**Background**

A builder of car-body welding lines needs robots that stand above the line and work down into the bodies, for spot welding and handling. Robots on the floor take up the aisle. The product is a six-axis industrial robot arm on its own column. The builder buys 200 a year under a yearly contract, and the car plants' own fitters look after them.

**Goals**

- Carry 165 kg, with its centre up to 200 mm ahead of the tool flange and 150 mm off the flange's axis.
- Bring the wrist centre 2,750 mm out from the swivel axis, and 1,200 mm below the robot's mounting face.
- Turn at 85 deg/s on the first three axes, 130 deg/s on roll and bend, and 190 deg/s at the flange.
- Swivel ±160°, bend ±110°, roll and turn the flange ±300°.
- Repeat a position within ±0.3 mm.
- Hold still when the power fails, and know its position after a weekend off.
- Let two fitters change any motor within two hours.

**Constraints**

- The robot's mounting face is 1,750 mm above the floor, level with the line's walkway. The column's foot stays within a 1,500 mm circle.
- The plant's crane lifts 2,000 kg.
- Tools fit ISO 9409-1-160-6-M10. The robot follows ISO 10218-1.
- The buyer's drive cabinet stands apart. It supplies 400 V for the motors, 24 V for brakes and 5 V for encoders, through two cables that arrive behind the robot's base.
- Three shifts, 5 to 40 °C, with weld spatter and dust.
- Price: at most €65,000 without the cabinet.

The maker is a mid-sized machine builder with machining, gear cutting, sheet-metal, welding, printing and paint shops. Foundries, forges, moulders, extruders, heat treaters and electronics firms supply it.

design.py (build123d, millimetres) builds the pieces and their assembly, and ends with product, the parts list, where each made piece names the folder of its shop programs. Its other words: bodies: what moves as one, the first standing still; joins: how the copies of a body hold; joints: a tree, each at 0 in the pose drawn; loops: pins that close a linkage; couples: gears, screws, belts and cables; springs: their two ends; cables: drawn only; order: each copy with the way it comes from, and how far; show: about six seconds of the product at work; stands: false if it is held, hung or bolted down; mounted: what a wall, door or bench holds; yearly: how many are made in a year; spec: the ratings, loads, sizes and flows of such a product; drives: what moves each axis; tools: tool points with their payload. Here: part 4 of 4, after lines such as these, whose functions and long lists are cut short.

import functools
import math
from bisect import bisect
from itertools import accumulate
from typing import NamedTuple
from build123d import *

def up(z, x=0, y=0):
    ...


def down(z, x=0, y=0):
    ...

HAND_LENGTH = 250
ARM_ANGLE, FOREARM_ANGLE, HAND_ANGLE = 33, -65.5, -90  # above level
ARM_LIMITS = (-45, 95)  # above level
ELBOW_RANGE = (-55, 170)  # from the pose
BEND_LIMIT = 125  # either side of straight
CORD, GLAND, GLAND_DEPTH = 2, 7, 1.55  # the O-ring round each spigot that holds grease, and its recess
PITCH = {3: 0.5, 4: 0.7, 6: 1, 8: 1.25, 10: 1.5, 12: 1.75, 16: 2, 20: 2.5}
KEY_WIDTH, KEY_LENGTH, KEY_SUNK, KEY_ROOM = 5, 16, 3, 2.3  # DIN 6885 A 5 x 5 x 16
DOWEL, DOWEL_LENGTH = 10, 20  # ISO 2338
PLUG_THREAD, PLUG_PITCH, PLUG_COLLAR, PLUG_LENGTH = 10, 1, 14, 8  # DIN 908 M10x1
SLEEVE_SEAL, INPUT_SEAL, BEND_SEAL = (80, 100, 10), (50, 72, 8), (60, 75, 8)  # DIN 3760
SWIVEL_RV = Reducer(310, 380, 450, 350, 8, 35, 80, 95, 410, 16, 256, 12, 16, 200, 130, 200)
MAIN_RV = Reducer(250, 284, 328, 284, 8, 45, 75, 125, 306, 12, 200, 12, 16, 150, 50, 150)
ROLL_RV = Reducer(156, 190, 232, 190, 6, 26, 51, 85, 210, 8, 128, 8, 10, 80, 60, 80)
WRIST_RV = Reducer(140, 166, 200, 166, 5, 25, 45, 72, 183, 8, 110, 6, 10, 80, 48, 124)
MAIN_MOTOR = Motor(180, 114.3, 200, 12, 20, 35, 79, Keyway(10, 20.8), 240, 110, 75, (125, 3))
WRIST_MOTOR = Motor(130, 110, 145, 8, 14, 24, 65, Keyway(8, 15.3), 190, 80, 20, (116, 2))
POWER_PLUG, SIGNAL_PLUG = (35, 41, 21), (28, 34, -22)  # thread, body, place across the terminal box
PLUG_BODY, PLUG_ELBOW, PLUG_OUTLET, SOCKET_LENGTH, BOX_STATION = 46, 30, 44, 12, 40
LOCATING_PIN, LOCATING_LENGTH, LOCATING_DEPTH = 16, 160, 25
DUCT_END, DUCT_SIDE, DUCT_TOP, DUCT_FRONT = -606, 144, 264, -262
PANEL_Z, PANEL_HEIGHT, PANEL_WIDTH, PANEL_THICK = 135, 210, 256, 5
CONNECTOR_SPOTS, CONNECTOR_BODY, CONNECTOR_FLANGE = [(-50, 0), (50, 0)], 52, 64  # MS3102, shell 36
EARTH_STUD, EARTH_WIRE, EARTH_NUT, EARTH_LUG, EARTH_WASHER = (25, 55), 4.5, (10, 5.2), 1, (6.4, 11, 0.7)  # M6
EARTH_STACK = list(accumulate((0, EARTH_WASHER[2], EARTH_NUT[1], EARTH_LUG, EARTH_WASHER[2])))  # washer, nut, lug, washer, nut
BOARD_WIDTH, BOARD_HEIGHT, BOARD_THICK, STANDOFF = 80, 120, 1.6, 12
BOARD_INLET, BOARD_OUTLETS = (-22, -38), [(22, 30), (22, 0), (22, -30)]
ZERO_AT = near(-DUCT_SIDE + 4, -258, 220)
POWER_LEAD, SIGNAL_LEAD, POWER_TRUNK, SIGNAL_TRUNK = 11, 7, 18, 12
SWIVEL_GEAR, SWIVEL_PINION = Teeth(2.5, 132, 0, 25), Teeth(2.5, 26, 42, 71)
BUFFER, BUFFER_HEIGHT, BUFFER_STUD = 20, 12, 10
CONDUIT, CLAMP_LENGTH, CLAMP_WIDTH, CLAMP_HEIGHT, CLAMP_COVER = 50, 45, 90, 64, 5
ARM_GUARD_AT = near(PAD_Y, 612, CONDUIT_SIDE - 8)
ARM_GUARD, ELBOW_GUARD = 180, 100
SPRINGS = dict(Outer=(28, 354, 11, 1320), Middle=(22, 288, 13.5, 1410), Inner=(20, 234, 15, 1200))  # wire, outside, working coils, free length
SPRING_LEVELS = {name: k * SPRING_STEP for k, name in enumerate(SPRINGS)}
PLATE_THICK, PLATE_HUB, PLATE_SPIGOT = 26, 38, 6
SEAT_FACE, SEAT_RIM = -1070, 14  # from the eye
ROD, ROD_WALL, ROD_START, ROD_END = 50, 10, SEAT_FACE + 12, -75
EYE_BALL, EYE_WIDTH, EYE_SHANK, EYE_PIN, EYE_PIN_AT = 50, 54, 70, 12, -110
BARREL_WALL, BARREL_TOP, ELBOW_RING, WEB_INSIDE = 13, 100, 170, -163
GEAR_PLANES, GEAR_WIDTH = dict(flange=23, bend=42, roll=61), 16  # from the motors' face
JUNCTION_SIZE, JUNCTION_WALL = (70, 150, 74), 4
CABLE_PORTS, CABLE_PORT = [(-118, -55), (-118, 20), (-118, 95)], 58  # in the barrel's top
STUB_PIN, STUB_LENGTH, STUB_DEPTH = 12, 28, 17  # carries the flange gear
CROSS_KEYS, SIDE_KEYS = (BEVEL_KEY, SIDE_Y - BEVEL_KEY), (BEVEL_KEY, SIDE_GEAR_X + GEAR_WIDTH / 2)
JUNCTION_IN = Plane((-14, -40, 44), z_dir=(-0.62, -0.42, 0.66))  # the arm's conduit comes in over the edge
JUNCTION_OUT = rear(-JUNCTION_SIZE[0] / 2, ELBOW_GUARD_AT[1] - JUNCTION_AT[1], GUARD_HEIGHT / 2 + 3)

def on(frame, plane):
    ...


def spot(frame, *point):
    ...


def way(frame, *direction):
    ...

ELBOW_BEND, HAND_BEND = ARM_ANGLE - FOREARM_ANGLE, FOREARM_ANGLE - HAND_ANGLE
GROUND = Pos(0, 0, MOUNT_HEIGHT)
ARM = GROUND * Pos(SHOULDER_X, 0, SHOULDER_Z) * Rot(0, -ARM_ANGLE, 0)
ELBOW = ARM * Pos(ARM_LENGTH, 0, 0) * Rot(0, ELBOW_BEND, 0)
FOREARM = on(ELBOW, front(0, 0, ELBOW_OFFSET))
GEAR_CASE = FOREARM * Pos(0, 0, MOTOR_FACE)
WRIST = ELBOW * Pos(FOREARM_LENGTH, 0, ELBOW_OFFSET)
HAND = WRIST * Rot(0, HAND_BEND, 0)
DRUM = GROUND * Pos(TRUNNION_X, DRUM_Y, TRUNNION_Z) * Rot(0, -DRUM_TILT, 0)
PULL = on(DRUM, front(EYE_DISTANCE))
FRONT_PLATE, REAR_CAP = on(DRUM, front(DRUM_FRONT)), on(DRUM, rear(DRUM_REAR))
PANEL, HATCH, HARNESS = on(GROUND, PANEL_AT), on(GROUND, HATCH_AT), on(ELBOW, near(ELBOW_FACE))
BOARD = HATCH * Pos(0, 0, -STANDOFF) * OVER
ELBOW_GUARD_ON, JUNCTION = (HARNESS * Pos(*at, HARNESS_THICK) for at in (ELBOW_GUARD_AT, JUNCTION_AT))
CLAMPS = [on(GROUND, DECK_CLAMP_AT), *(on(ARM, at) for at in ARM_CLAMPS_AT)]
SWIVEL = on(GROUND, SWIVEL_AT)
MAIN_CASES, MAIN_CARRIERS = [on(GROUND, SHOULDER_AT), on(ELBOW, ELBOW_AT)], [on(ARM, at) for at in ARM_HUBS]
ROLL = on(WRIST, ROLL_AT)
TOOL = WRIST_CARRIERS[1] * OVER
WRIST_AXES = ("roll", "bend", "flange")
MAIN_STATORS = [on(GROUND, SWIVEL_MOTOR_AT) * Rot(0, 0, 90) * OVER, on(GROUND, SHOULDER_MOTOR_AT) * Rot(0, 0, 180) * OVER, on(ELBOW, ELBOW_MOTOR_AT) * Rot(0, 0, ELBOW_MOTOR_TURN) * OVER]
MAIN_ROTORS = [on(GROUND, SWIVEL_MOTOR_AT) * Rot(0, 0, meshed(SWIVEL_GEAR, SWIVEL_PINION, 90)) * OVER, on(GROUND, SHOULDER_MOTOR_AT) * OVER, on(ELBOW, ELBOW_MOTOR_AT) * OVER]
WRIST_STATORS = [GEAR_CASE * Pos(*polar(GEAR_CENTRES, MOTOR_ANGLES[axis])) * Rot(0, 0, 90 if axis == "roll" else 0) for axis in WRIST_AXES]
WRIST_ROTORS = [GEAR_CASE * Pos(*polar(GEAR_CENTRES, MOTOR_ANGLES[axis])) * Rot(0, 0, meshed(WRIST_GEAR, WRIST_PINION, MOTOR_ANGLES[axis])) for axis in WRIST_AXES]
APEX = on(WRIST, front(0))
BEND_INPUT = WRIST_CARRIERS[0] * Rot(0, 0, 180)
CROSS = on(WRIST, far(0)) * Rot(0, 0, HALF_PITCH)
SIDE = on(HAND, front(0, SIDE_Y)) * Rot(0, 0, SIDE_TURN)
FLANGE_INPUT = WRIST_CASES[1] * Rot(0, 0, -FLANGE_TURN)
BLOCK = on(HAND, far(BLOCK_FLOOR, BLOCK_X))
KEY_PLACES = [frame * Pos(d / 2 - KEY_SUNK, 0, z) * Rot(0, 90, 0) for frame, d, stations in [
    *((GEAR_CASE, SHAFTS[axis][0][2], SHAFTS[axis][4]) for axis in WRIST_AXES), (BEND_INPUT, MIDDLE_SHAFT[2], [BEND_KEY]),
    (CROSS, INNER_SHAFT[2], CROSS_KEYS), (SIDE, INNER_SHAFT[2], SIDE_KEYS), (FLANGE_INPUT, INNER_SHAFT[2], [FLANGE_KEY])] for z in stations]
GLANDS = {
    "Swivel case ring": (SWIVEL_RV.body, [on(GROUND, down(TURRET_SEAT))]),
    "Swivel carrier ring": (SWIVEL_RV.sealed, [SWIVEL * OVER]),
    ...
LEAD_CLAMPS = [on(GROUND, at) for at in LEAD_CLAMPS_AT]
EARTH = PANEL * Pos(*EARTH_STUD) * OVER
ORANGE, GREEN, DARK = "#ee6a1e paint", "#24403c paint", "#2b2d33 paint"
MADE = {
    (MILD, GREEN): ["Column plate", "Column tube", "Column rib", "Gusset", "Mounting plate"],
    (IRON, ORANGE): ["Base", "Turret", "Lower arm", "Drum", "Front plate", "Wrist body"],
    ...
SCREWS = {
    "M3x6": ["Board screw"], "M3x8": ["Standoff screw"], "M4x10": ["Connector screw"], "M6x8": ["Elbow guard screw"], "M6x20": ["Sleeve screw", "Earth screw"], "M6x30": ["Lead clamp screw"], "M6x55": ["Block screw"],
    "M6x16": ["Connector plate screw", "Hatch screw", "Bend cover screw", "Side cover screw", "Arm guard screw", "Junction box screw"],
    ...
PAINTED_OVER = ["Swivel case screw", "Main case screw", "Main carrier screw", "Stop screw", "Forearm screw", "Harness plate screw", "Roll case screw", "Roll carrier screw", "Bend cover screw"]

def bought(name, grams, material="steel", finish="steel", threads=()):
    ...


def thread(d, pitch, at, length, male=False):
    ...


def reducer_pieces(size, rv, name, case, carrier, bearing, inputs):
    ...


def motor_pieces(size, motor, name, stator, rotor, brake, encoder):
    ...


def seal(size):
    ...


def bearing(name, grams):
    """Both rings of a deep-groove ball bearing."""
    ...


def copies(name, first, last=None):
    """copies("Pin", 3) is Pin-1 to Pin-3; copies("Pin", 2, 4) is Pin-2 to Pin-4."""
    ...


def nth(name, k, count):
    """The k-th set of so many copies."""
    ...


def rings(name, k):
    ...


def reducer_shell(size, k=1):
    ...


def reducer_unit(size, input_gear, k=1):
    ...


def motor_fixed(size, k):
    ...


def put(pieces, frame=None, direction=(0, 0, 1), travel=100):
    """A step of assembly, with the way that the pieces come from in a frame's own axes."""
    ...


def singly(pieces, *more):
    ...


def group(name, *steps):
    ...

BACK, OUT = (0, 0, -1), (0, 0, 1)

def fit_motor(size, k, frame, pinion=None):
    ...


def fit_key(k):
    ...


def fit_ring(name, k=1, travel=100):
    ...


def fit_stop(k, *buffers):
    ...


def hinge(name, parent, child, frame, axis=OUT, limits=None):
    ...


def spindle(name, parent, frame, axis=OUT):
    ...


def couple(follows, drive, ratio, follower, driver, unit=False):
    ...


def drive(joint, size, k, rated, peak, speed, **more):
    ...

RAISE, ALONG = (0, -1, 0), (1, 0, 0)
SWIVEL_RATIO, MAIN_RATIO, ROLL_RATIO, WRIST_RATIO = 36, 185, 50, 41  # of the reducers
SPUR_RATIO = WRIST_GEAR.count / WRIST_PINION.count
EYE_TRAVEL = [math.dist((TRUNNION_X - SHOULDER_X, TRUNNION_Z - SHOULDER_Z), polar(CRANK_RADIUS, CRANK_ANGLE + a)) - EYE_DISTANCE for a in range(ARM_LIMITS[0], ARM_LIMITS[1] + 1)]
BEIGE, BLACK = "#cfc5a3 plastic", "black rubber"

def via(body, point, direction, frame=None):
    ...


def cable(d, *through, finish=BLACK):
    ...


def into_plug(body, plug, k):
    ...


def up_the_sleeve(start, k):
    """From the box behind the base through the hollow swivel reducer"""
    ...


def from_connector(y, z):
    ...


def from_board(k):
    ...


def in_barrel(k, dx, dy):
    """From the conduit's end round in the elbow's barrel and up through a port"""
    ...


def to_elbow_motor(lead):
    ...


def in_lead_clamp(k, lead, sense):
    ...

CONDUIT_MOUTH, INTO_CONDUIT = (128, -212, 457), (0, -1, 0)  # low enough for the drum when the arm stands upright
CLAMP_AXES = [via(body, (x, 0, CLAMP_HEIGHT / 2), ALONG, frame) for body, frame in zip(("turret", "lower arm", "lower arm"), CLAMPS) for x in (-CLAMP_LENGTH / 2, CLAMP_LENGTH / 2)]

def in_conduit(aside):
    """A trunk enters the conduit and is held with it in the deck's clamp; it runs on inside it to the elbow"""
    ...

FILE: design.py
CABLES = [
    cable(CONDUIT, via("turret", CONDUIT_MOUTH, INTO_CONDUIT), *CLAMP_AXES[:2], via("turret", (182, -455, 376), (0.55, -0.55, -0.62)), via("turret", (470, -515, 240), ALONG),
          via("lower arm", (-25, -440, -160), (0.65, 0.25, 0.72)), *CLAMP_AXES[2:4],
          *[via("lower arm", (x, 0, CLAMP_HEIGHT / 2), ALONG, on(ARM, ARM_GUARD_AT)) for x in (-ARM_GUARD / 2, ARM_GUARD / 2)], *CLAMP_AXES[4:],
          via("lower arm", (1090, -398, 26), (1, -0.05, 0)), via("forearm", (140, -380, 138), (0.74, 0.25, 0.62)),
          *[via("forearm", (0, 0, z), BACK, on(JUNCTION, JUNCTION_IN)) for z in (42, 12)], finish=BEIGE),
    cable(CONDUIT, via("forearm", (0, 0, -JUNCTION_WALL), OUT, on(JUNCTION, JUNCTION_OUT)), via("forearm", (-ELBOW_GUARD / 2, 0, JUNCTION_OUT.origin.Z), (-1, 0, 0), ELBOW_GUARD_ON),
          via("forearm", (-45, -212, 265), (-0.57, 0.5, -0.65)), *[via("forearm", (*CABLE_PORTS[0], BARREL_TOP + z), BACK) for z in (8, -20)], finish=BEIGE),
    cable(POWER_TRUNK, *up_the_sleeve(from_connector(-6, -10), 0), via("turret", (80, -6, 490), (1, 0, 0)), via("turret", (156, -84, 440), (-0.05, -1, -0.15)), *in_conduit(8)),
    cable(SIGNAL_TRUNK, *up_the_sleeve(from_board(0), 1), via("turret", (20, -56, 470), (0.66, -0.75, 0)), via("turret", (96, -140, 457), (0.5, -1, -0.05)), *in_conduit(-11)),
    cable(SIGNAL_TRUNK, via("base", (DUCT_END + 13, CONNECTOR_SPOTS[1][0], PANEL_Z), ALONG), via("base", (*BOARD_INLET, 10), BACK, BOARD)),
    cable(EARTH_WIRE, *from_connector(14, -12), via("base", (-58, 21, 42), (0, -1, -0.2), EARTH), via("base", (-19, 0, EARTH_STACK[2] + 3.4), ALONG, EARTH), finish="#9fbf2a plastic"),
    cable(POWER_LEAD, *up_the_sleeve(from_connector(10, 4), 2), via("turret", (-60, 52, 486), (-0.7, 0.7, 0)), *in_lead_clamp(0, POWER_LEAD, -1), into_plug("turret", POWER_PLUG, 0)),
    cable(SIGNAL_LEAD, *up_the_sleeve(from_board(1), 3), via("turret", (-70, 36, 474), (-0.7, 0.7, 0)), *in_lead_clamp(0, SIGNAL_LEAD, -1), into_plug("turret", SIGNAL_PLUG, 0)),
    cable(POWER_LEAD, *up_the_sleeve(from_connector(-6, 12), 4), via("turret", (110, 88, 520), (0.7, 0.7, 0.2)), via("turret", (235, 199, 557), (1, 0.15, 0)), *in_lead_clamp(1, POWER_LEAD, 1), into_plug("turret", POWER_PLUG, 1)),
    cable(SIGNAL_LEAD, *up_the_sleeve(from_board(2), 5), via("turret", (100, 92, 532), (0.7, 0.7, 0.2)), via("turret", (235, 199, 569), (1, 0.15, 0)), *in_lead_clamp(1, SIGNAL_LEAD, 1), into_plug("turret", SIGNAL_PLUG, 1)),
    cable(POWER_LEAD, *to_elbow_motor(POWER_LEAD), into_plug("forearm", POWER_PLUG, 2)),
    cable(SIGNAL_LEAD, *to_elbow_motor(SIGNAL_LEAD), into_plug("forearm", SIGNAL_PLUG, 2)),
    cable(POWER_LEAD, *in_barrel(1, -8, 0), via("forearm", (-122, -25, 270), (0, -0.45, 1)), into_plug("forearm", POWER_PLUG, 3)),
    cable(SIGNAL_LEAD, *in_barrel(1, 4, 4), via("forearm", (-108, -14, 290), (0, -0.3, 1)), into_plug("forearm", SIGNAL_PLUG, 3)),
    cable(POWER_LEAD, *in_barrel(2, -12, -8), via("forearm", (-125, 135, 240), (0, 0.3, 1)), into_plug("forearm", POWER_PLUG, 4)),
    cable(SIGNAL_LEAD, *in_barrel(2, -14, 8), via("forearm", (-112, 150, 230), (0.1, 0.2, 1)), into_plug("forearm", SIGNAL_PLUG, 4)),
    cable(POWER_LEAD, *in_barrel(2, 2, -6), into_plug("forearm", POWER_PLUG, 5)),
    cable(SIGNAL_LEAD, *in_barrel(2, 10, 12), into_plug("forearm", SIGNAL_PLUG, 5))]

product = {
    "name": "Six-axis shelf robot, 165 kg, on its column",
    "yearly": 200,
    "pieces": {
        **{name: {"folder": name.lower().replace(" ", "_"), "material": material, "finish": finish} for (material, finish), names in MADE.items() for name in names},
        **{name: {"bought": f"ISO4762 {size}", **({"finish": ORANGE} if name in PAINTED_OVER else {})} for size, names in SCREWS.items() for name in names},
        **reducer_pieces("Swivel", SWIVEL_RV, f"hollow cycloidal reducer 450 x 95, ratio {SWIVEL_RATIO}, 4900 N m", 28000, 38000, 2400, {"Swivel input": 5200}),
        **reducer_pieces("Main", MAIN_RV, f"cycloidal reducer 328 x 125, ratio {MAIN_RATIO}, 4900 N m", 12500, 42000, 1300, {"Shoulder input": 2300, "Elbow input": 5500}),
        **reducer_pieces("Roll", ROLL_RV, f"hollow cycloidal reducer 232 x 85, ratio {ROLL_RATIO}, 1100 N m", 5500, 10000, 550, {"Roll input": 1300}),
        **reducer_pieces("Wrist", WRIST_RV, f"cycloidal reducer 200 x 72, ratio {WRIST_RATIO}, 1100 N m", 3200, 6500, 280, {"Bend input": 1000, "Flange input": 1000}),
        **motor_pieces("Main", MAIN_MOTOR, "AC servo motor 180, 5.5 kW, 400 V, 35 N m at 1500 rpm, 87 N m peak, 3000 rpm at most, with thermal protector, 24 V brake and absolute encoder", 17500, 9000, 3200, 300),
        **motor_pieces("Wrist", WRIST_MOTOR, "AC servo motor 130, 3.3 kW, 400 V, 16 N m at 2000 rpm, 48 N m peak, 4000 rpm at most, with thermal protector, 24 V brake and absolute encoder", 8000, 3500, 1700, 250),
        **bearing("6001", 22), **bearing("6002", 30), **bearing("6202", 45), **bearing("6005", 80), **bearing("6909", 130), **bearing("6812", 100), **bearing("6820", 320),
        "Sleeve seal": seal(SLEEVE_SEAL), "Input seal": seal(INPUT_SEAL), "Bend seal": seal(BEND_SEAL),
        "End cap": bought("rubber-coated sealing end cap 72 x 9", 40, "rubber NBR", ORANGE),
        "Needle bearing": bought("drawn cup needle bearing HK5025, 50 x 58 x 25", 90),
        "Guide bush": bought("wrapped plain bush 25 x 28 x 25, steel and PTFE", 23),
        "Key": bought("parallel key DIN6885 A 5 x 5 x 16, steel C45", 2.93),
        **{name: {"bought": f"ORING {spigot + CORD}x{CORD}"} for name, (spigot, _) in GLANDS.items()},
        "Earth nut": {"bought": "ISO4032 M6"},
        "Earth washer": bought("toothed lock washer DIN 6798 A 6.4, spring steel", 0.35),
        "Earth lug": bought("crimp ring terminal M6, 2.5 mm2, tinned copper", 3.5, "copper", "zinc steel"),
        "Dowel": {"bought": f"ISO2338 {DOWEL}x{DOWEL_LENGTH}"},
        "Stub pin": {"bought": f"ISO2338 {STUB_PIN}x{STUB_LENGTH}"},
        "Eye pin": {"bought": f"ISO2338 {EYE_PIN}x{ROD}"},
        "Locating pin": {"bought": f"ISO2338 {LOCATING_PIN}x{LOCATING_LENGTH}", "finish": ORANGE},
        "Grease plug": bought("screw plug DIN908 M10x1, steel, hexagon socket 5, with captive sealing ring", 7.3, threads=[thread(PLUG_THREAD, PLUG_PITCH, down(0), PLUG_LENGTH, True)]),
        "Buffer": bought("urethane stop buffer 20 x 12 on a steel stud M6 x 10, 95 Shore A", 7, "TPU", "#d9822b plastic", [thread(6, PITCH[6], down(0), BUFFER_STUD, True)]),
        "Clamp half": bought("conduit clamp half, for 50 conduit", 60, "PP", "#2b2d33 plastic"),
        "Clamp cover": bought("cover plate for the conduit clamp, 90 x 45 x 5, steel", 150, finish=DARK),
        "Lead clamp": bought("hinged cable clamp for two leads, 11 and 7, one M6", 10, "PA66", "#2b2d33 plastic"),
        "Lead grommet": bought("slit rubber grommet for a 25 mm hole, cord grip for two cables", 8, "rubber NBR", "black rubber"),
        "Grommet": bought("push-in rubber grommet for a 58 mm hole, 58 x 54", 10, "rubber NBR", "black rubber"),
        "Cable grip": bought("slit cable clamp insert 68 x 30, cord grip for six cables", 105, "rubber NBR", "black rubber"),
        "Box sleeve": bought("knurled flanged compression limiter for M6, 6.4 x 8 x 10, steel", 1.8),
        "Standoff": bought("hexagon standoff M3 x 12, female, brass", 1.9, "brass", "brass", [thread(3, PITCH[3], up(0), STANDOFF)]),
        "Base connector": bought("circular panel connector MS3102, shell 36, keyed", 180, "aluminium", "#4d5545 paint"),
        "Power plug": bought("angled circular plug, shell 22, 6 poles with earth, 600 V, 23 A, keyed", 120, "aluminium", DARK, [thread(POWER_PLUG[0], 1, up(0), SOCKET_LENGTH)]),
        "Signal plug": bought("angled circular plug, shell 18, 10 poles, keyed", 80, "aluminium", DARK, [thread(SIGNAL_PLUG[0], 1, up(0), SOCKET_LENGTH)])},
    "bodies": {
        "base": ["Base-1"],
        "turret": ["Turret-1", *reducer_shell("Swivel"), "Swivel output seal-1", *copies("Swivel case screw", 12), "Outer ring 6820-1", "Sleeve seal-1", *motor_fixed("Main", 1), *motor_fixed("Main", 2),
                   *reducer_shell("Main", 1), "Main output seal-1", *nth("Main case screw", 1, 12), "Input seal-1", *copies("Stop block", 2), *copies("Stop screw", 6), *copies("Buffer", 2), *copies("Trunnion pin", 2), *copies("Trunnion screw", 8),
                   *copies("Grease plug", 3), *copies("Clamp half", 2), "Clamp cover-1", *copies("Clamp screw", 2), *copies("Lead clamp", 2), *copies("Lead clamp screw", 2), "Swivel case ring-1", "Main case ring-1"],
        "lower arm": ["Lower arm-1", *copies("Main carrier", 2), *copies("Main carrier screw", 24), *copies("Dowel", 2, 3), "Crank pin-1", *copies("Crank pin screw", 4),
                      *copies("Clamp half", 3, 6), *copies("Clamp cover", 2, 3), *copies("Clamp screw", 3, 6), "Arm guard-1", *copies("Arm guard screw", 4), *copies("Grease plug", 4, 5), *copies("Main carrier ring", 2)],
        "forearm": ["Elbow housing-1", "Forearm-1", *copies("Forearm screw", 12), *reducer_shell("Main", 2), "Main output seal-2", *nth("Main case screw", 2, 12), "Input seal-2", *motor_fixed("Main", 3),
                    *motor_fixed("Wrist", 1), *motor_fixed("Wrist", 2), *motor_fixed("Wrist", 3), "Stop block-3", *nth("Stop screw", 3, 3), *copies("Buffer", 3, 4), *copies("Grease plug", 6, 8),
                    "Stub pin-1", "Inner ring 6001-1", "Outer ring 6812-1", *reducer_shell("Roll"), "Roll output seal-1", *copies("Roll case screw", 12), "Harness plate-1", *copies("Harness plate screw", 3),
                    "Elbow guard-1", *copies("Elbow guard screw", 4), "Junction box-1", *copies("Box sleeve", 2), *copies("Junction box screw", 2), *copies("Grommet", 3), "Lead grommet-1",
                    "Main case ring-2", "Forearm ring-1", "Roll case ring-1"],
        "wrist": ["Wrist body-1", "Roll carrier-1", *copies("Roll carrier screw", 8), *copies("Dowel", 4, 5), "End cap-1", *copies("Outer ring 6909", 2), "Cross sleeve-1",
                  *copies("Outer ring 6002", 2), "Inner ring 6812-2", "Wrist carrier-1", *copies("Bend carrier screw", 6), "Roll carrier ring-1", "Wrist carrier ring-1"],
        "hand": ["Yoke-1", *reducer_shell("Wrist", 1), *reducer_shell("Wrist", 2), *copies("Wrist output seal", 2), *copies("Wrist case screw", 24), "Outer ring 6812-2", "Bend seal-1", "Bearing block-1", *copies("Block screw", 4),
                 *copies("Outer ring 6002", 3, 4), "Bend cover-1", *copies("Bend cover screw", 12), "Side cover-1", *copies("Side cover screw", 8), *copies("Grease plug", 9, 10),
                 *copies("Wrist case ring", 2), "Cover ring-1"],
        "tool flange": ["Tool flange-1", "Wrist carrier-2", *copies("Tool flange screw", 6), "Dowel-6", "Wrist carrier ring-2"],
        "drum": ["Drum-1", "Front plate-1", *copies("Front plate screw", 4), "Rod bush-1", "Drum cap-1", *copies("Drum cap screw", 6), "Guide rod-1", *copies("Needle bearing", 2), *(f"{name} spring-1" for name in SPRINGS)],
        "pull rod": ["Pull rod-1", "Spring seat-1", "Guide bush-1", "Rod eye-1", "Eye pin-1", *copies("Needle bearing", 3, 4)],
        "centre gear": ["Centre gear-1", "Swivel input-1", *copies("Centre gear screw", 6), "Inner ring 6820-1"],
        "swivel rotor": ["Main rotor-1", "Swivel pinion-1"],
        "shoulder rotor": ["Main rotor-2", "Shoulder input-1"],
        "elbow rotor": ["Main rotor-3", "Elbow input-1"],
        "roll rotor": ["Wrist rotor-1", "Roll pinion-1"],
        "bend rotor": ["Wrist rotor-2", "Bend pinion-1"],
        "flange rotor": ["Wrist rotor-3", "Flange pinion-1"],
        "outer shaft": ["Outer shaft-1", "Roll gear-1", "Roll input-1", *copies("Key", 2), "Inner ring 6812-1"],
        "middle shaft": ["Middle shaft-1", "Large bevel gear-1", *copies("Key", 3, 4), "Outer ring 6202-1", *copies("Inner ring 6909", 2)],
        "inner shaft": ["Inner shaft-1", "Small bevel gear-1", *copies("Key", 5, 6), "Inner ring 6202-1"],
        "bend gear": ["Bend gear-1", "Outer ring 6005-1"],
        "flange gear": ["Flange gear-1", "Outer ring 6001-1", "Inner ring 6005-1"],
        "cross bevel": ["Small bevel gear-3"],
        "bend input": ["Bend input-1", "Large bevel gear-2", "Key-7"],
        "cross shaft": ["Cross shaft-1", "Small bevel gear-2", *copies("Key", 8, 9), *copies("Inner ring 6002", 2)],
        "side shaft": ["Side shaft-1", "Small bevel gear-4", "Side gear-1", *copies("Key", 10, 11), *copies("Inner ring 6002", 3, 4)],
        "flange input": ["Flange input-1", "Side gear-2", "Key-12"]},
    "joins": [
        *[[piece, "Column tube-1", "weld"] for piece in (*copies("Column plate", 2), *copies("Column rib", 4), *copies("Gusset", 2))],
        *[[piece, "Column plate-2", "weld"] for piece in (*copies("Column rib", 4), *copies("Gusset", 2))],
        *[[piece, "Column plate-1", "weld"] for piece in copies("Column rib", 4)],
        ["Pull rod-1", "Spring seat-1", "weld"],
        # The four pinions are shrunk on warm, over their keys, so that no force goes through a motor; Small bevel gear-3 is pressed on the cross shaft like its twin
        *[[piece, seat, "press"] for seat, pieces in {
            "Mounting plate-1": copies("Locating pin", 2),
            "Turret-1": ["Sleeve seal-1", "Input seal-1", "Outer ring 6820-1"], "Centre gear-1": ["Inner ring 6820-1"],
            "Swivel carrier-1": ["Dowel-1"], "Main carrier-1": ["Dowel-2"], "Main carrier-2": ["Dowel-3"], "Roll carrier-1": ["Dowel-4"], "Wrist carrier-1": ["Dowel-5"], "Wrist carrier-2": ["Dowel-6"],
            **{f"{size} case-{k}": [f"{size} output seal-{k}"] for size, k in (("Swivel", 1), ("Main", 1), ("Main", 2), ("Roll", 1), ("Wrist", 1), ("Wrist", 2))},
            "Cable sleeve-1": ["Cable grip-1"], "Junction box-1": copies("Box sleeve", 2), "Forearm-1": ["Outer ring 6812-1"], "Roll gear-1": ["Inner ring 6812-1"], "Stub pin-1": ["Inner ring 6001-1"],
            "Drum-1": copies("Needle bearing", 2), "Front plate-1": ["Rod bush-1"], "Drum cap-1": ["Guide rod-1"], "Spring seat-1": ["Guide bush-1"], "Rod eye-1": [*copies("Needle bearing", 3, 4), "Eye pin-1"],
            "Elbow housing-1": ["Input seal-2", "Stub pin-1", *copies("Grommet", 3), "Lead grommet-1"], "Wrist body-1": ["End cap-1", "Cross sleeve-1", *copies("Outer ring 6909", 2)], "Cross sleeve-1": [*copies("Outer ring 6002", 2), "Inner ring 6812-2"],
            "Yoke-1": ["Bend seal-1", "Outer ring 6812-2"], "Bearing block-1": copies("Outer ring 6002", 3, 4),
            "Main rotor-1": ["Swivel pinion-1"], "Wrist rotor-1": ["Roll pinion-1"], "Wrist rotor-2": ["Bend pinion-1"], "Wrist rotor-3": ["Flange pinion-1"],
            "Outer shaft-1": ["Roll gear-1"], "Middle shaft-1": ["Large bevel gear-1"], "Inner shaft-1": ["Small bevel gear-1", "Inner ring 6202-1"],
            "Large bevel gear-1": ["Outer ring 6202-1", *copies("Inner ring 6909", 2)], "Bend gear-1": ["Outer ring 6005-1"], "Flange gear-1": ["Outer ring 6001-1", "Inner ring 6005-1"], "Bend input-1": ["Large bevel gear-2"],
            "Cross shaft-1": ["Small bevel gear-2", *copies("Inner ring 6002", 2)], "Side shaft-1": ["Small bevel gear-4", "Side gear-1", *copies("Inner ring 6002", 3, 4)],
            "Flange input-1": ["Side gear-2"]}.items() for piece in pieces]],
    "joints": [
        hinge("swivel", "base", "turret", SWIVEL, OUT, (-180, 180)),  # ended by the controller alone, with no hard stop
        hinge("shoulder", "turret", "lower arm", ARM, RAISE, [a - ARM_ANGLE for a in ARM_LIMITS]),
        hinge("elbow", "lower arm", "forearm", ELBOW, RAISE, ELBOW_RANGE),
        hinge("roll", "forearm", "wrist", ROLL, BACK, (-360, 360)),
        hinge("bend", "wrist", "hand", WRIST, RAISE, (HAND_BEND - BEND_LIMIT, HAND_BEND + BEND_LIMIT)),
        hinge("flange", "hand", "tool flange", TOOL, OUT, (-360, 360)),
        hinge("trunnion", "turret", "drum", DRUM, RAISE, (-17, 3)),
        {"name": "pull", "type": "slide", "on": "drum", "moves": "pull rod", "at": spot(FRONT_PLATE), "axis": way(PULL, *OUT), "range": [math.floor(min(EYE_TRAVEL)), math.ceil(max(EYE_TRAVEL))]},
        spindle("centre gear", "turret", SWIVEL),
        spindle("swivel rotor", "turret", MAIN_ROTORS[0], BACK),
        spindle("shoulder rotor", "turret", MAIN_ROTORS[1]),
        spindle("elbow rotor", "forearm", MAIN_ROTORS[2]),
        *[spindle(f"{axis} rotor", "forearm", frame) for axis, frame in zip(WRIST_AXES, WRIST_ROTORS)],
        spindle("outer shaft", "forearm", GEAR_CASE),
        spindle("middle shaft", "wrist", APEX),
        spindle("inner shaft", "wrist", APEX),
        spindle("bend input", "wrist", BEND_INPUT),
        spindle("bend gear", "forearm", GEAR_CASE * Pos(0, 0, GEAR_PLANES["bend"])),
        spindle("flange gear", "forearm", GEAR_CASE * Pos(0, 0, GEAR_PLANES["flange"])),
        spindle("cross shaft", "wrist", CROSS),
        spindle("cross bevel", "hand", CROSS * Pos(0, 0, CROSS_KEYS[1])),
        spindle("side shaft", "hand", SIDE),
        spindle("flange input", "hand", FLANGE_INPUT, BACK)],
    "loops": [{"between": ["pull rod", "lower arm"], "at": spot(PULL), "axis": list(RAISE)},
              *[{"between": pair, "at": spot(KEY_PLACES[k - 1], 0, 0, KEY_SUNK), "axis": way(KEY_PLACES[k - 1], *ALONG)}
                for pair, k in ((["bend gear", "middle shaft"], 3), (["flange gear", "inner shaft"], 5), (["cross bevel", "cross shaft"], 9))]],
    "couples": [
        couple("centre gear", "swivel", SWIVEL_RATIO, "Swivel input-1", "Swivel carrier-1", True),
        couple("swivel rotor", "centre gear", -SWIVEL_GEAR.count / SWIVEL_PINION.count, "Swivel pinion-1", "Centre gear-1"),
        couple("shoulder rotor", "shoulder", MAIN_RATIO, "Shoulder input-1", "Main carrier-1", True),
        couple("elbow rotor", "elbow", -MAIN_RATIO, "Elbow input-1", "Main carrier-2", True),
        couple("outer shaft", "roll", ROLL_RATIO, "Roll input-1", "Roll carrier-1", True),
        couple("roll rotor", "outer shaft", -SPUR_RATIO, "Roll pinion-1", "Roll gear-1"),
        couple("bend input", "bend", 1 - WRIST_RATIO, "Bend input-1", "Wrist case-1", True),
        couple("middle shaft", "bend input", 1, "Large bevel gear-1", "Large bevel gear-2"),
        couple("bend rotor", "bend gear", -SPUR_RATIO, "Bend pinion-1", "Bend gear-1"),
        couple("flange input", "flange", WRIST_RATIO, "Flange input-1", "Wrist carrier-2", True),
        couple("side shaft", "flange input", -1, "Side gear-1", "Side gear-2"),
        couple("cross bevel", "side shaft", 1, "Small bevel gear-3", "Small bevel gear-4"),
        couple("inner shaft", "cross shaft", 1, "Small bevel gear-1", "Small bevel gear-2"),
        couple("flange rotor", "flange gear", -SPUR_RATIO, "Flange pinion-1", "Flange gear-1")],
    "springs": [{"copy": f"{name} spring-1", "from": ["pull rod", spot(PULL, 0, 0, SEAT_FACE + step)], "to": ["drum", spot(FRONT_PLATE, 0, 0, -PLATE_SPIGOT - step)]}
                for name, step in SPRING_LEVELS.items()],
    "drives": [
        drive("swivel", "Main", 1, 4400, 11000, 95), drive("shoulder", "Main", 2, 4900, 12250, 95), drive("elbow", "Main", 3, 4900, 12250, 95),
        drive("roll", "Wrist", 1, 1030, 2400, 150), drive("bend", "Wrist", 2, 1030, 2400, 145, **{"with": "roll"}), drive("flange", "Wrist", 3, 490, 1200, 220, **{"with": "bend"})],
    "tools": [{"on": "Tool flange-1", "at": spot(HAND, HAND_LENGTH, 0, 0), "payload_kg": 165}],
    # Supply, all from the controller's cabinet, which is left out:
    #   motors: six servo drives, 3 x 400 V, each with its own fuses; 21 A rated and 52 A peak for axes 1 to 3 (4 x 2.5 mm2), 10 A and 30 A for axes 4 to 6 (4 x 1.5 mm2), through base connector 1 and each motor's power lead
    #   earth: the fourth core of each lead to its motor's frame, and a wire from base connector 1 to the stud on the connector plate
    #   brakes: 24 V DC, 6 x 1.1 A, one output for each, in the same leads; the cabinet's two-channel stop circuit opens the drives' contactors and drops all six
    #   encoders and thermal switches: 5 V DC, 6 x 0.15 A, through base connector 2, the encoder board and each motor's signal lead
    #   encoder backup: 3.6 V, 6 x 0.1 mA, from the cell on the encoder board
    "cables": CABLES,
    "order": [
        put("Column plate-1"), put("Column tube-1", GROUND), put(copies("Column rib", 4), GROUND, OUT, 1500), put(copies("Gusset", 2), GROUND, OUT, 500), put("Column plate-2", GROUND),
        put("Mounting plate-1", GROUND), *singly(copies("Column bolt", 8), GROUND, BACK, 60),
        group("pedestal",
              put("Turret-1"), put(rings("6820", 1), SWIVEL, BACK),
              group("swivel reducer", put(reducer_unit("Swivel", "Swivel input-1")), put("Swivel output seal-1", SWIVEL, BACK), put("Centre gear-1", SWIVEL), put(copies("Centre gear screw", 6), SWIVEL), put("Dowel-1", SWIVEL, BACK)),
              fit_ring("Swivel case ring"), put("@swivel reducer", SWIVEL, BACK, 200), put(copies("Swivel case screw", 12), SWIVEL, BACK),
              fit_ring("Swivel carrier ring"), put("Base-1", SWIVEL, BACK, 200), put(copies("Swivel carrier screw", 12), SWIVEL, BACK, 300),
              fit_ring("Sleeve ring", travel=250), put("Cable sleeve-1", SWIVEL, BACK, 450), put(copies("Sleeve screw", 4), SWIVEL, BACK, 250), put("Cable grip-1", SWIVEL, BACK, 260), put("Sleeve seal-1", SWIVEL)),
        put("@pedestal", GROUND), put(copies("Locating pin", 2), GROUND, OUT, 80), *singly(copies("Base bolt", 8), GROUND, OUT, 80),
        put("Zero block-1", on(GROUND, ZERO_AT), OUT, 30), put(copies("Zero block screw", 2), on(GROUND, ZERO_AT), OUT, 30),
        group("panel", put("Connector plate-1"), put("Earth screw-1", PANEL), *singly(["Earth washer-1", "Earth nut-1", "Earth lug-1", "Earth washer-2", "Earth nut-2"], EARTH, OUT, 25)),
        put("@panel", PANEL), put(copies("Connector plate screw", 6), PANEL), put(copies("Base connector", 2), PANEL), put(copies("Connector screw", 8), PANEL),
        group("hatch", put("Battery hatch-1"), put(copies("Standoff", 4), BOARD), put(copies("Standoff screw", 4), HATCH), put("Encoder board-1", BOARD), put(copies("Board screw", 4), BOARD)),
        put("@hatch", HATCH), put(copies("Hatch screw", 6), HATCH),
        *fit_motor("Main", 1, MAIN_STATORS[0], "Swivel pinion-1"), put(copies("Grease plug", 2), GROUND, OUT, 20),

        put("Input seal-1", MAIN_CASES[0], BACK), fit_ring("Main case ring"), put(reducer_unit("Main", "Shoulder input-1"), MAIN_CASES[0], BACK, 250), put(nth("Main case screw", 1, 12), MAIN_CASES[0], BACK),
        put("Main output seal-1", MAIN_CASES[0], BACK), *fit_stop(1, 1), *fit_stop(2, 2), put("Dowel-2", MAIN_CASES[0], BACK), fit_ring("Main carrier ring"),
        put("Grease plug-3", MAIN_CASES[0], OUT, 20), *fit_motor("Main", 2, MAIN_STATORS[1]),
        put("Lower arm-1", MAIN_CASES[0], BACK, 450), put(nth("Main carrier screw", 1, 12), MAIN_CASES[0], BACK, 300), put("Grease plug-4", MAIN_CASES[0], BACK, 300),

        # A press draws the springs up while the front plate is closed, and the eye is pinned with the arm upright, where they pull least
        group("balancer",
              put("Drum-1"), put("Needle bearing-1", DRUM, (0, -1, 0)), put("Needle bearing-2", DRUM, (0, 1, 0)),
              group("guide", put("Drum cap-1"), put("Guide rod-1", PULL)), put("@guide", REAR_CAP, OUT, 700), put(copies("Drum cap screw", 6), REAR_CAP),
              group("piston", put("Spring seat-1"), put("Pull rod-1", PULL), put("Guide bush-1", PULL, BACK)), put("@piston", PULL, OUT, 850),
              *singly([f"{name} spring-1" for name in reversed(SPRINGS)], PULL, OUT, 1000),
              group("front", put("Front plate-1"), put("Rod bush-1", PULL)), put("@front", PULL, OUT, 300), put(copies("Front plate screw", 4), PULL),
              group("eye", put("Rod eye-1"), put("Needle bearing-3", DRUM, (0, -1, 0)), put("Needle bearing-4", DRUM, (0, 1, 0))), put("@eye", PULL), put("Eye pin-1", DRUM, (0, -1, 0))),
        put("@balancer", PULL, BACK, 1500), put("Trunnion pin-1", DRUM, (0, -1, 0)), put("Trunnion pin-2", DRUM, (0, 1, 0)),
        put(nth("Trunnion screw", 1, 4), DRUM, (0, -1, 0)), put(nth("Trunnion screw", 2, 4), DRUM, (0, 1, 0)),
        put("Crank pin-1", ARM, (0, -1, 0), 300), put(copies("Crank pin screw", 4), ARM, (0, -1, 0)),

        group("upper arm",
              put("Elbow housing-1"), put("Input seal-2", MAIN_CASES[1], BACK), fit_ring("Main case ring", 2), put(reducer_unit("Main", "Elbow input-1", 2), MAIN_CASES[1], BACK, 450),
              put(nth("Main case screw", 2, 12), MAIN_CASES[1], BACK), put("Main output seal-2", MAIN_CASES[1], BACK), put(copies("Grommet", 3), ELBOW, OUT, 320), put("Lead grommet-1", MAIN_CASES[1], OUT, 30),
              put("Dowel-3", MAIN_CASES[1], BACK), *fit_motor("Main", 3, MAIN_STATORS[2]), put("Grease plug-6", ELBOW, (-1, 0, 0), 20), put("Grease plug-7", ELBOW, (0, 1, 0), 20),
              *[step for k, (axis, frame) in enumerate(zip(WRIST_AXES, WRIST_STATORS), 1) for step in fit_motor("Wrist", k, frame, f"{axis.capitalize()} pinion-1")],
              *fit_stop(3, 3, 4),
              put("Stub pin-1", GEAR_CASE, OUT, 130), group("flange gear", put("Flange gear-1"), put(rings("6001", 1), GEAR_CASE, BACK)), put("@flange gear", GEAR_CASE, OUT, 130),

              group("bend gear", put("Bend gear-1"), put(rings("6005", 1), GEAR_CASE, BACK)), put("@bend gear", GEAR_CASE, OUT, 130),
              group("roll shaft", put("Outer shaft-1"), fit_key(1), fit_key(2)),
              group("forearm tube", put("Forearm-1"), put(rings("6812", 1), GEAR_CASE, BACK), put("Roll gear-1", GEAR_CASE, BACK), put("@roll shaft", GEAR_CASE, OUT, 800)),
              fit_ring("Forearm ring"), put("@forearm tube", GEAR_CASE), put(copies("Forearm screw", 12), GEAR_CASE, OUT, 50), put("Grease plug-8", FOREARM, (1, 0, 0), 20),
              fit_ring("Roll case ring"), put(reducer_unit("Roll", "Roll input-1"), ROLL, BACK), put(copies("Roll case screw", 12), ROLL, BACK), put("Roll output seal-1", ROLL, BACK), put("Dowel-4", ROLL, BACK),
              fit_ring("Roll carrier ring"), put("Wrist body-1", ROLL, BACK), *singly(copies("Roll carrier screw", 8), ROLL, BACK, 40),
              group("bend shaft", put("Middle shaft-1"), fit_key(3), fit_key(4),
                    group("bend bevel", put("Large bevel gear-1"), put(rings("6909", 1), APEX, BACK), put(rings("6909", 2), APEX, BACK)), put("@bend bevel", APEX)),
              put("@bend shaft", APEX, OUT, 1150),
              group("flange shaft", put("Inner shaft-1"), put(rings("6202", 1), APEX), fit_key(5), fit_key(6), put("Small bevel gear-1", APEX)),
              put("@flange shaft", APEX, OUT, 1200), put("End cap-1", APEX, OUT, 30),
              group("yoke", put("Yoke-1"), put("Bend seal-1", CROSS), put(rings("6812", 2), CROSS)), put("@yoke", HAND, ALONG, 300), fit_ring("Wrist case ring"),
              group("bend reducer", put(reducer_unit("Wrist", "Bend input-1")), put("Wrist output seal-1", BEND_INPUT, BACK), fit_key(7), put("Large bevel gear-2", BEND_INPUT, BACK), put("Dowel-5", BEND_INPUT, BACK),
                    fit_ring("Wrist carrier ring")),
              put("@bend reducer", BEND_INPUT, OUT, 130), put(copies("Bend carrier screw", 6), BEND_INPUT), put(nth("Wrist case screw", 1, 12), BEND_INPUT),
              fit_ring("Cover ring"), put("Bend cover-1", BEND_INPUT), put(copies("Bend cover screw", 12), BEND_INPUT), put("Grease plug-9", BEND_INPUT),
              group("cross drive", put("Cross sleeve-1"), put(rings("6002", 1), CROSS, BACK), put(rings("6002", 2), CROSS), put("Cross shaft-1", CROSS), fit_key(8), fit_key(9),
                    put("Small bevel gear-2", CROSS, BACK), put("Small bevel gear-3", CROSS)),
              put("@cross drive", CROSS, OUT, 170),
              group("side drive", put("Bearing block-1"), put(rings("6002", 3), SIDE, BACK), put("Side shaft-1", SIDE, OUT, 130), put(rings("6002", 4), SIDE), fit_key(10), fit_key(11),
                    put("Small bevel gear-4", SIDE, BACK), put("Side gear-1", SIDE)),
              put("@side drive", BLOCK, OUT, 130), put(copies("Block screw", 4), BLOCK),
              put("Side cover-1", BLOCK), put(copies("Side cover screw", 8), BLOCK), put("Grease plug-10", BLOCK),  # the cover is bedded in liquid gasket
              group("flange reducer", put(reducer_unit("Wrist", "Flange input-1", 2)), put("Wrist output seal-2", TOOL), fit_key(12), put("Side gear-2", FLANGE_INPUT)),
              fit_ring("Wrist case ring", 2), put("@flange reducer", TOOL), put(nth("Wrist case screw", 2, 12), TOOL), put("Dowel-6", TOOL),
              fit_ring("Wrist carrier ring", 2), put("Tool flange-1", TOOL), put(copies("Tool flange screw", 6), TOOL)),
        fit_ring("Main carrier ring", 2), put("@upper arm", MAIN_CASES[1], OUT, 300), put(nth("Main carrier screw", 2, 12), MAIN_CASES[1], BACK), put("Grease plug-5", MAIN_CASES[1], BACK),

        put("Harness plate-1", HARNESS, OUT, 20), put(copies("Harness plate screw", 3), HARNESS, OUT, 40), put("Elbow guard-1", HARNESS), put(copies("Elbow guard screw", 4), HARNESS, OUT, 20),
        group("box", put("Junction box-1"), put(copies("Box sleeve", 2), HARNESS)), put("@box", HARNESS), put(copies("Junction box screw", 2), HARNESS),
        *[step for k, frame in enumerate(CLAMPS, 1) for step in (*singly([*nth("Clamp half", k, 2), f"Clamp cover-{k}"], frame, OUT, 30), put(nth("Clamp screw", k, 2), frame, OUT, 85))],
        *[step for k, frame in enumerate(LEAD_CLAMPS, 1) for step in singly([f"Lead clamp-{k}", f"Lead clamp screw-{k}"], frame, OUT, 35)],
        put("Arm guard-1", ARM, (0, -1, 0)), put(copies("Arm guard screw", 4), ARM, (0, -1, 0), 30)],
    "show": [{"move": dict(zip(("swivel", "shoulder", "elbow", "roll", "bend", "flange"), angles)), "seconds": seconds} for angles, seconds in (
        ((0, -40, 28, 0, 12, 0), 1.2), ((0, 35, 15, 0, -50, 90), 1.4), ((-90, 20, 40, 180, 70, -120), 1.8), ((0, 0, 0, 0, 0, 0), 1.8))],
    "stands": False,
    "mounted": ["Column plate-1"],  # by eight M20 floor anchors, which are left out
    "spec": {"grams": 2950000}}  # an estimate: 1450 kg of robot and 1500 kg of column
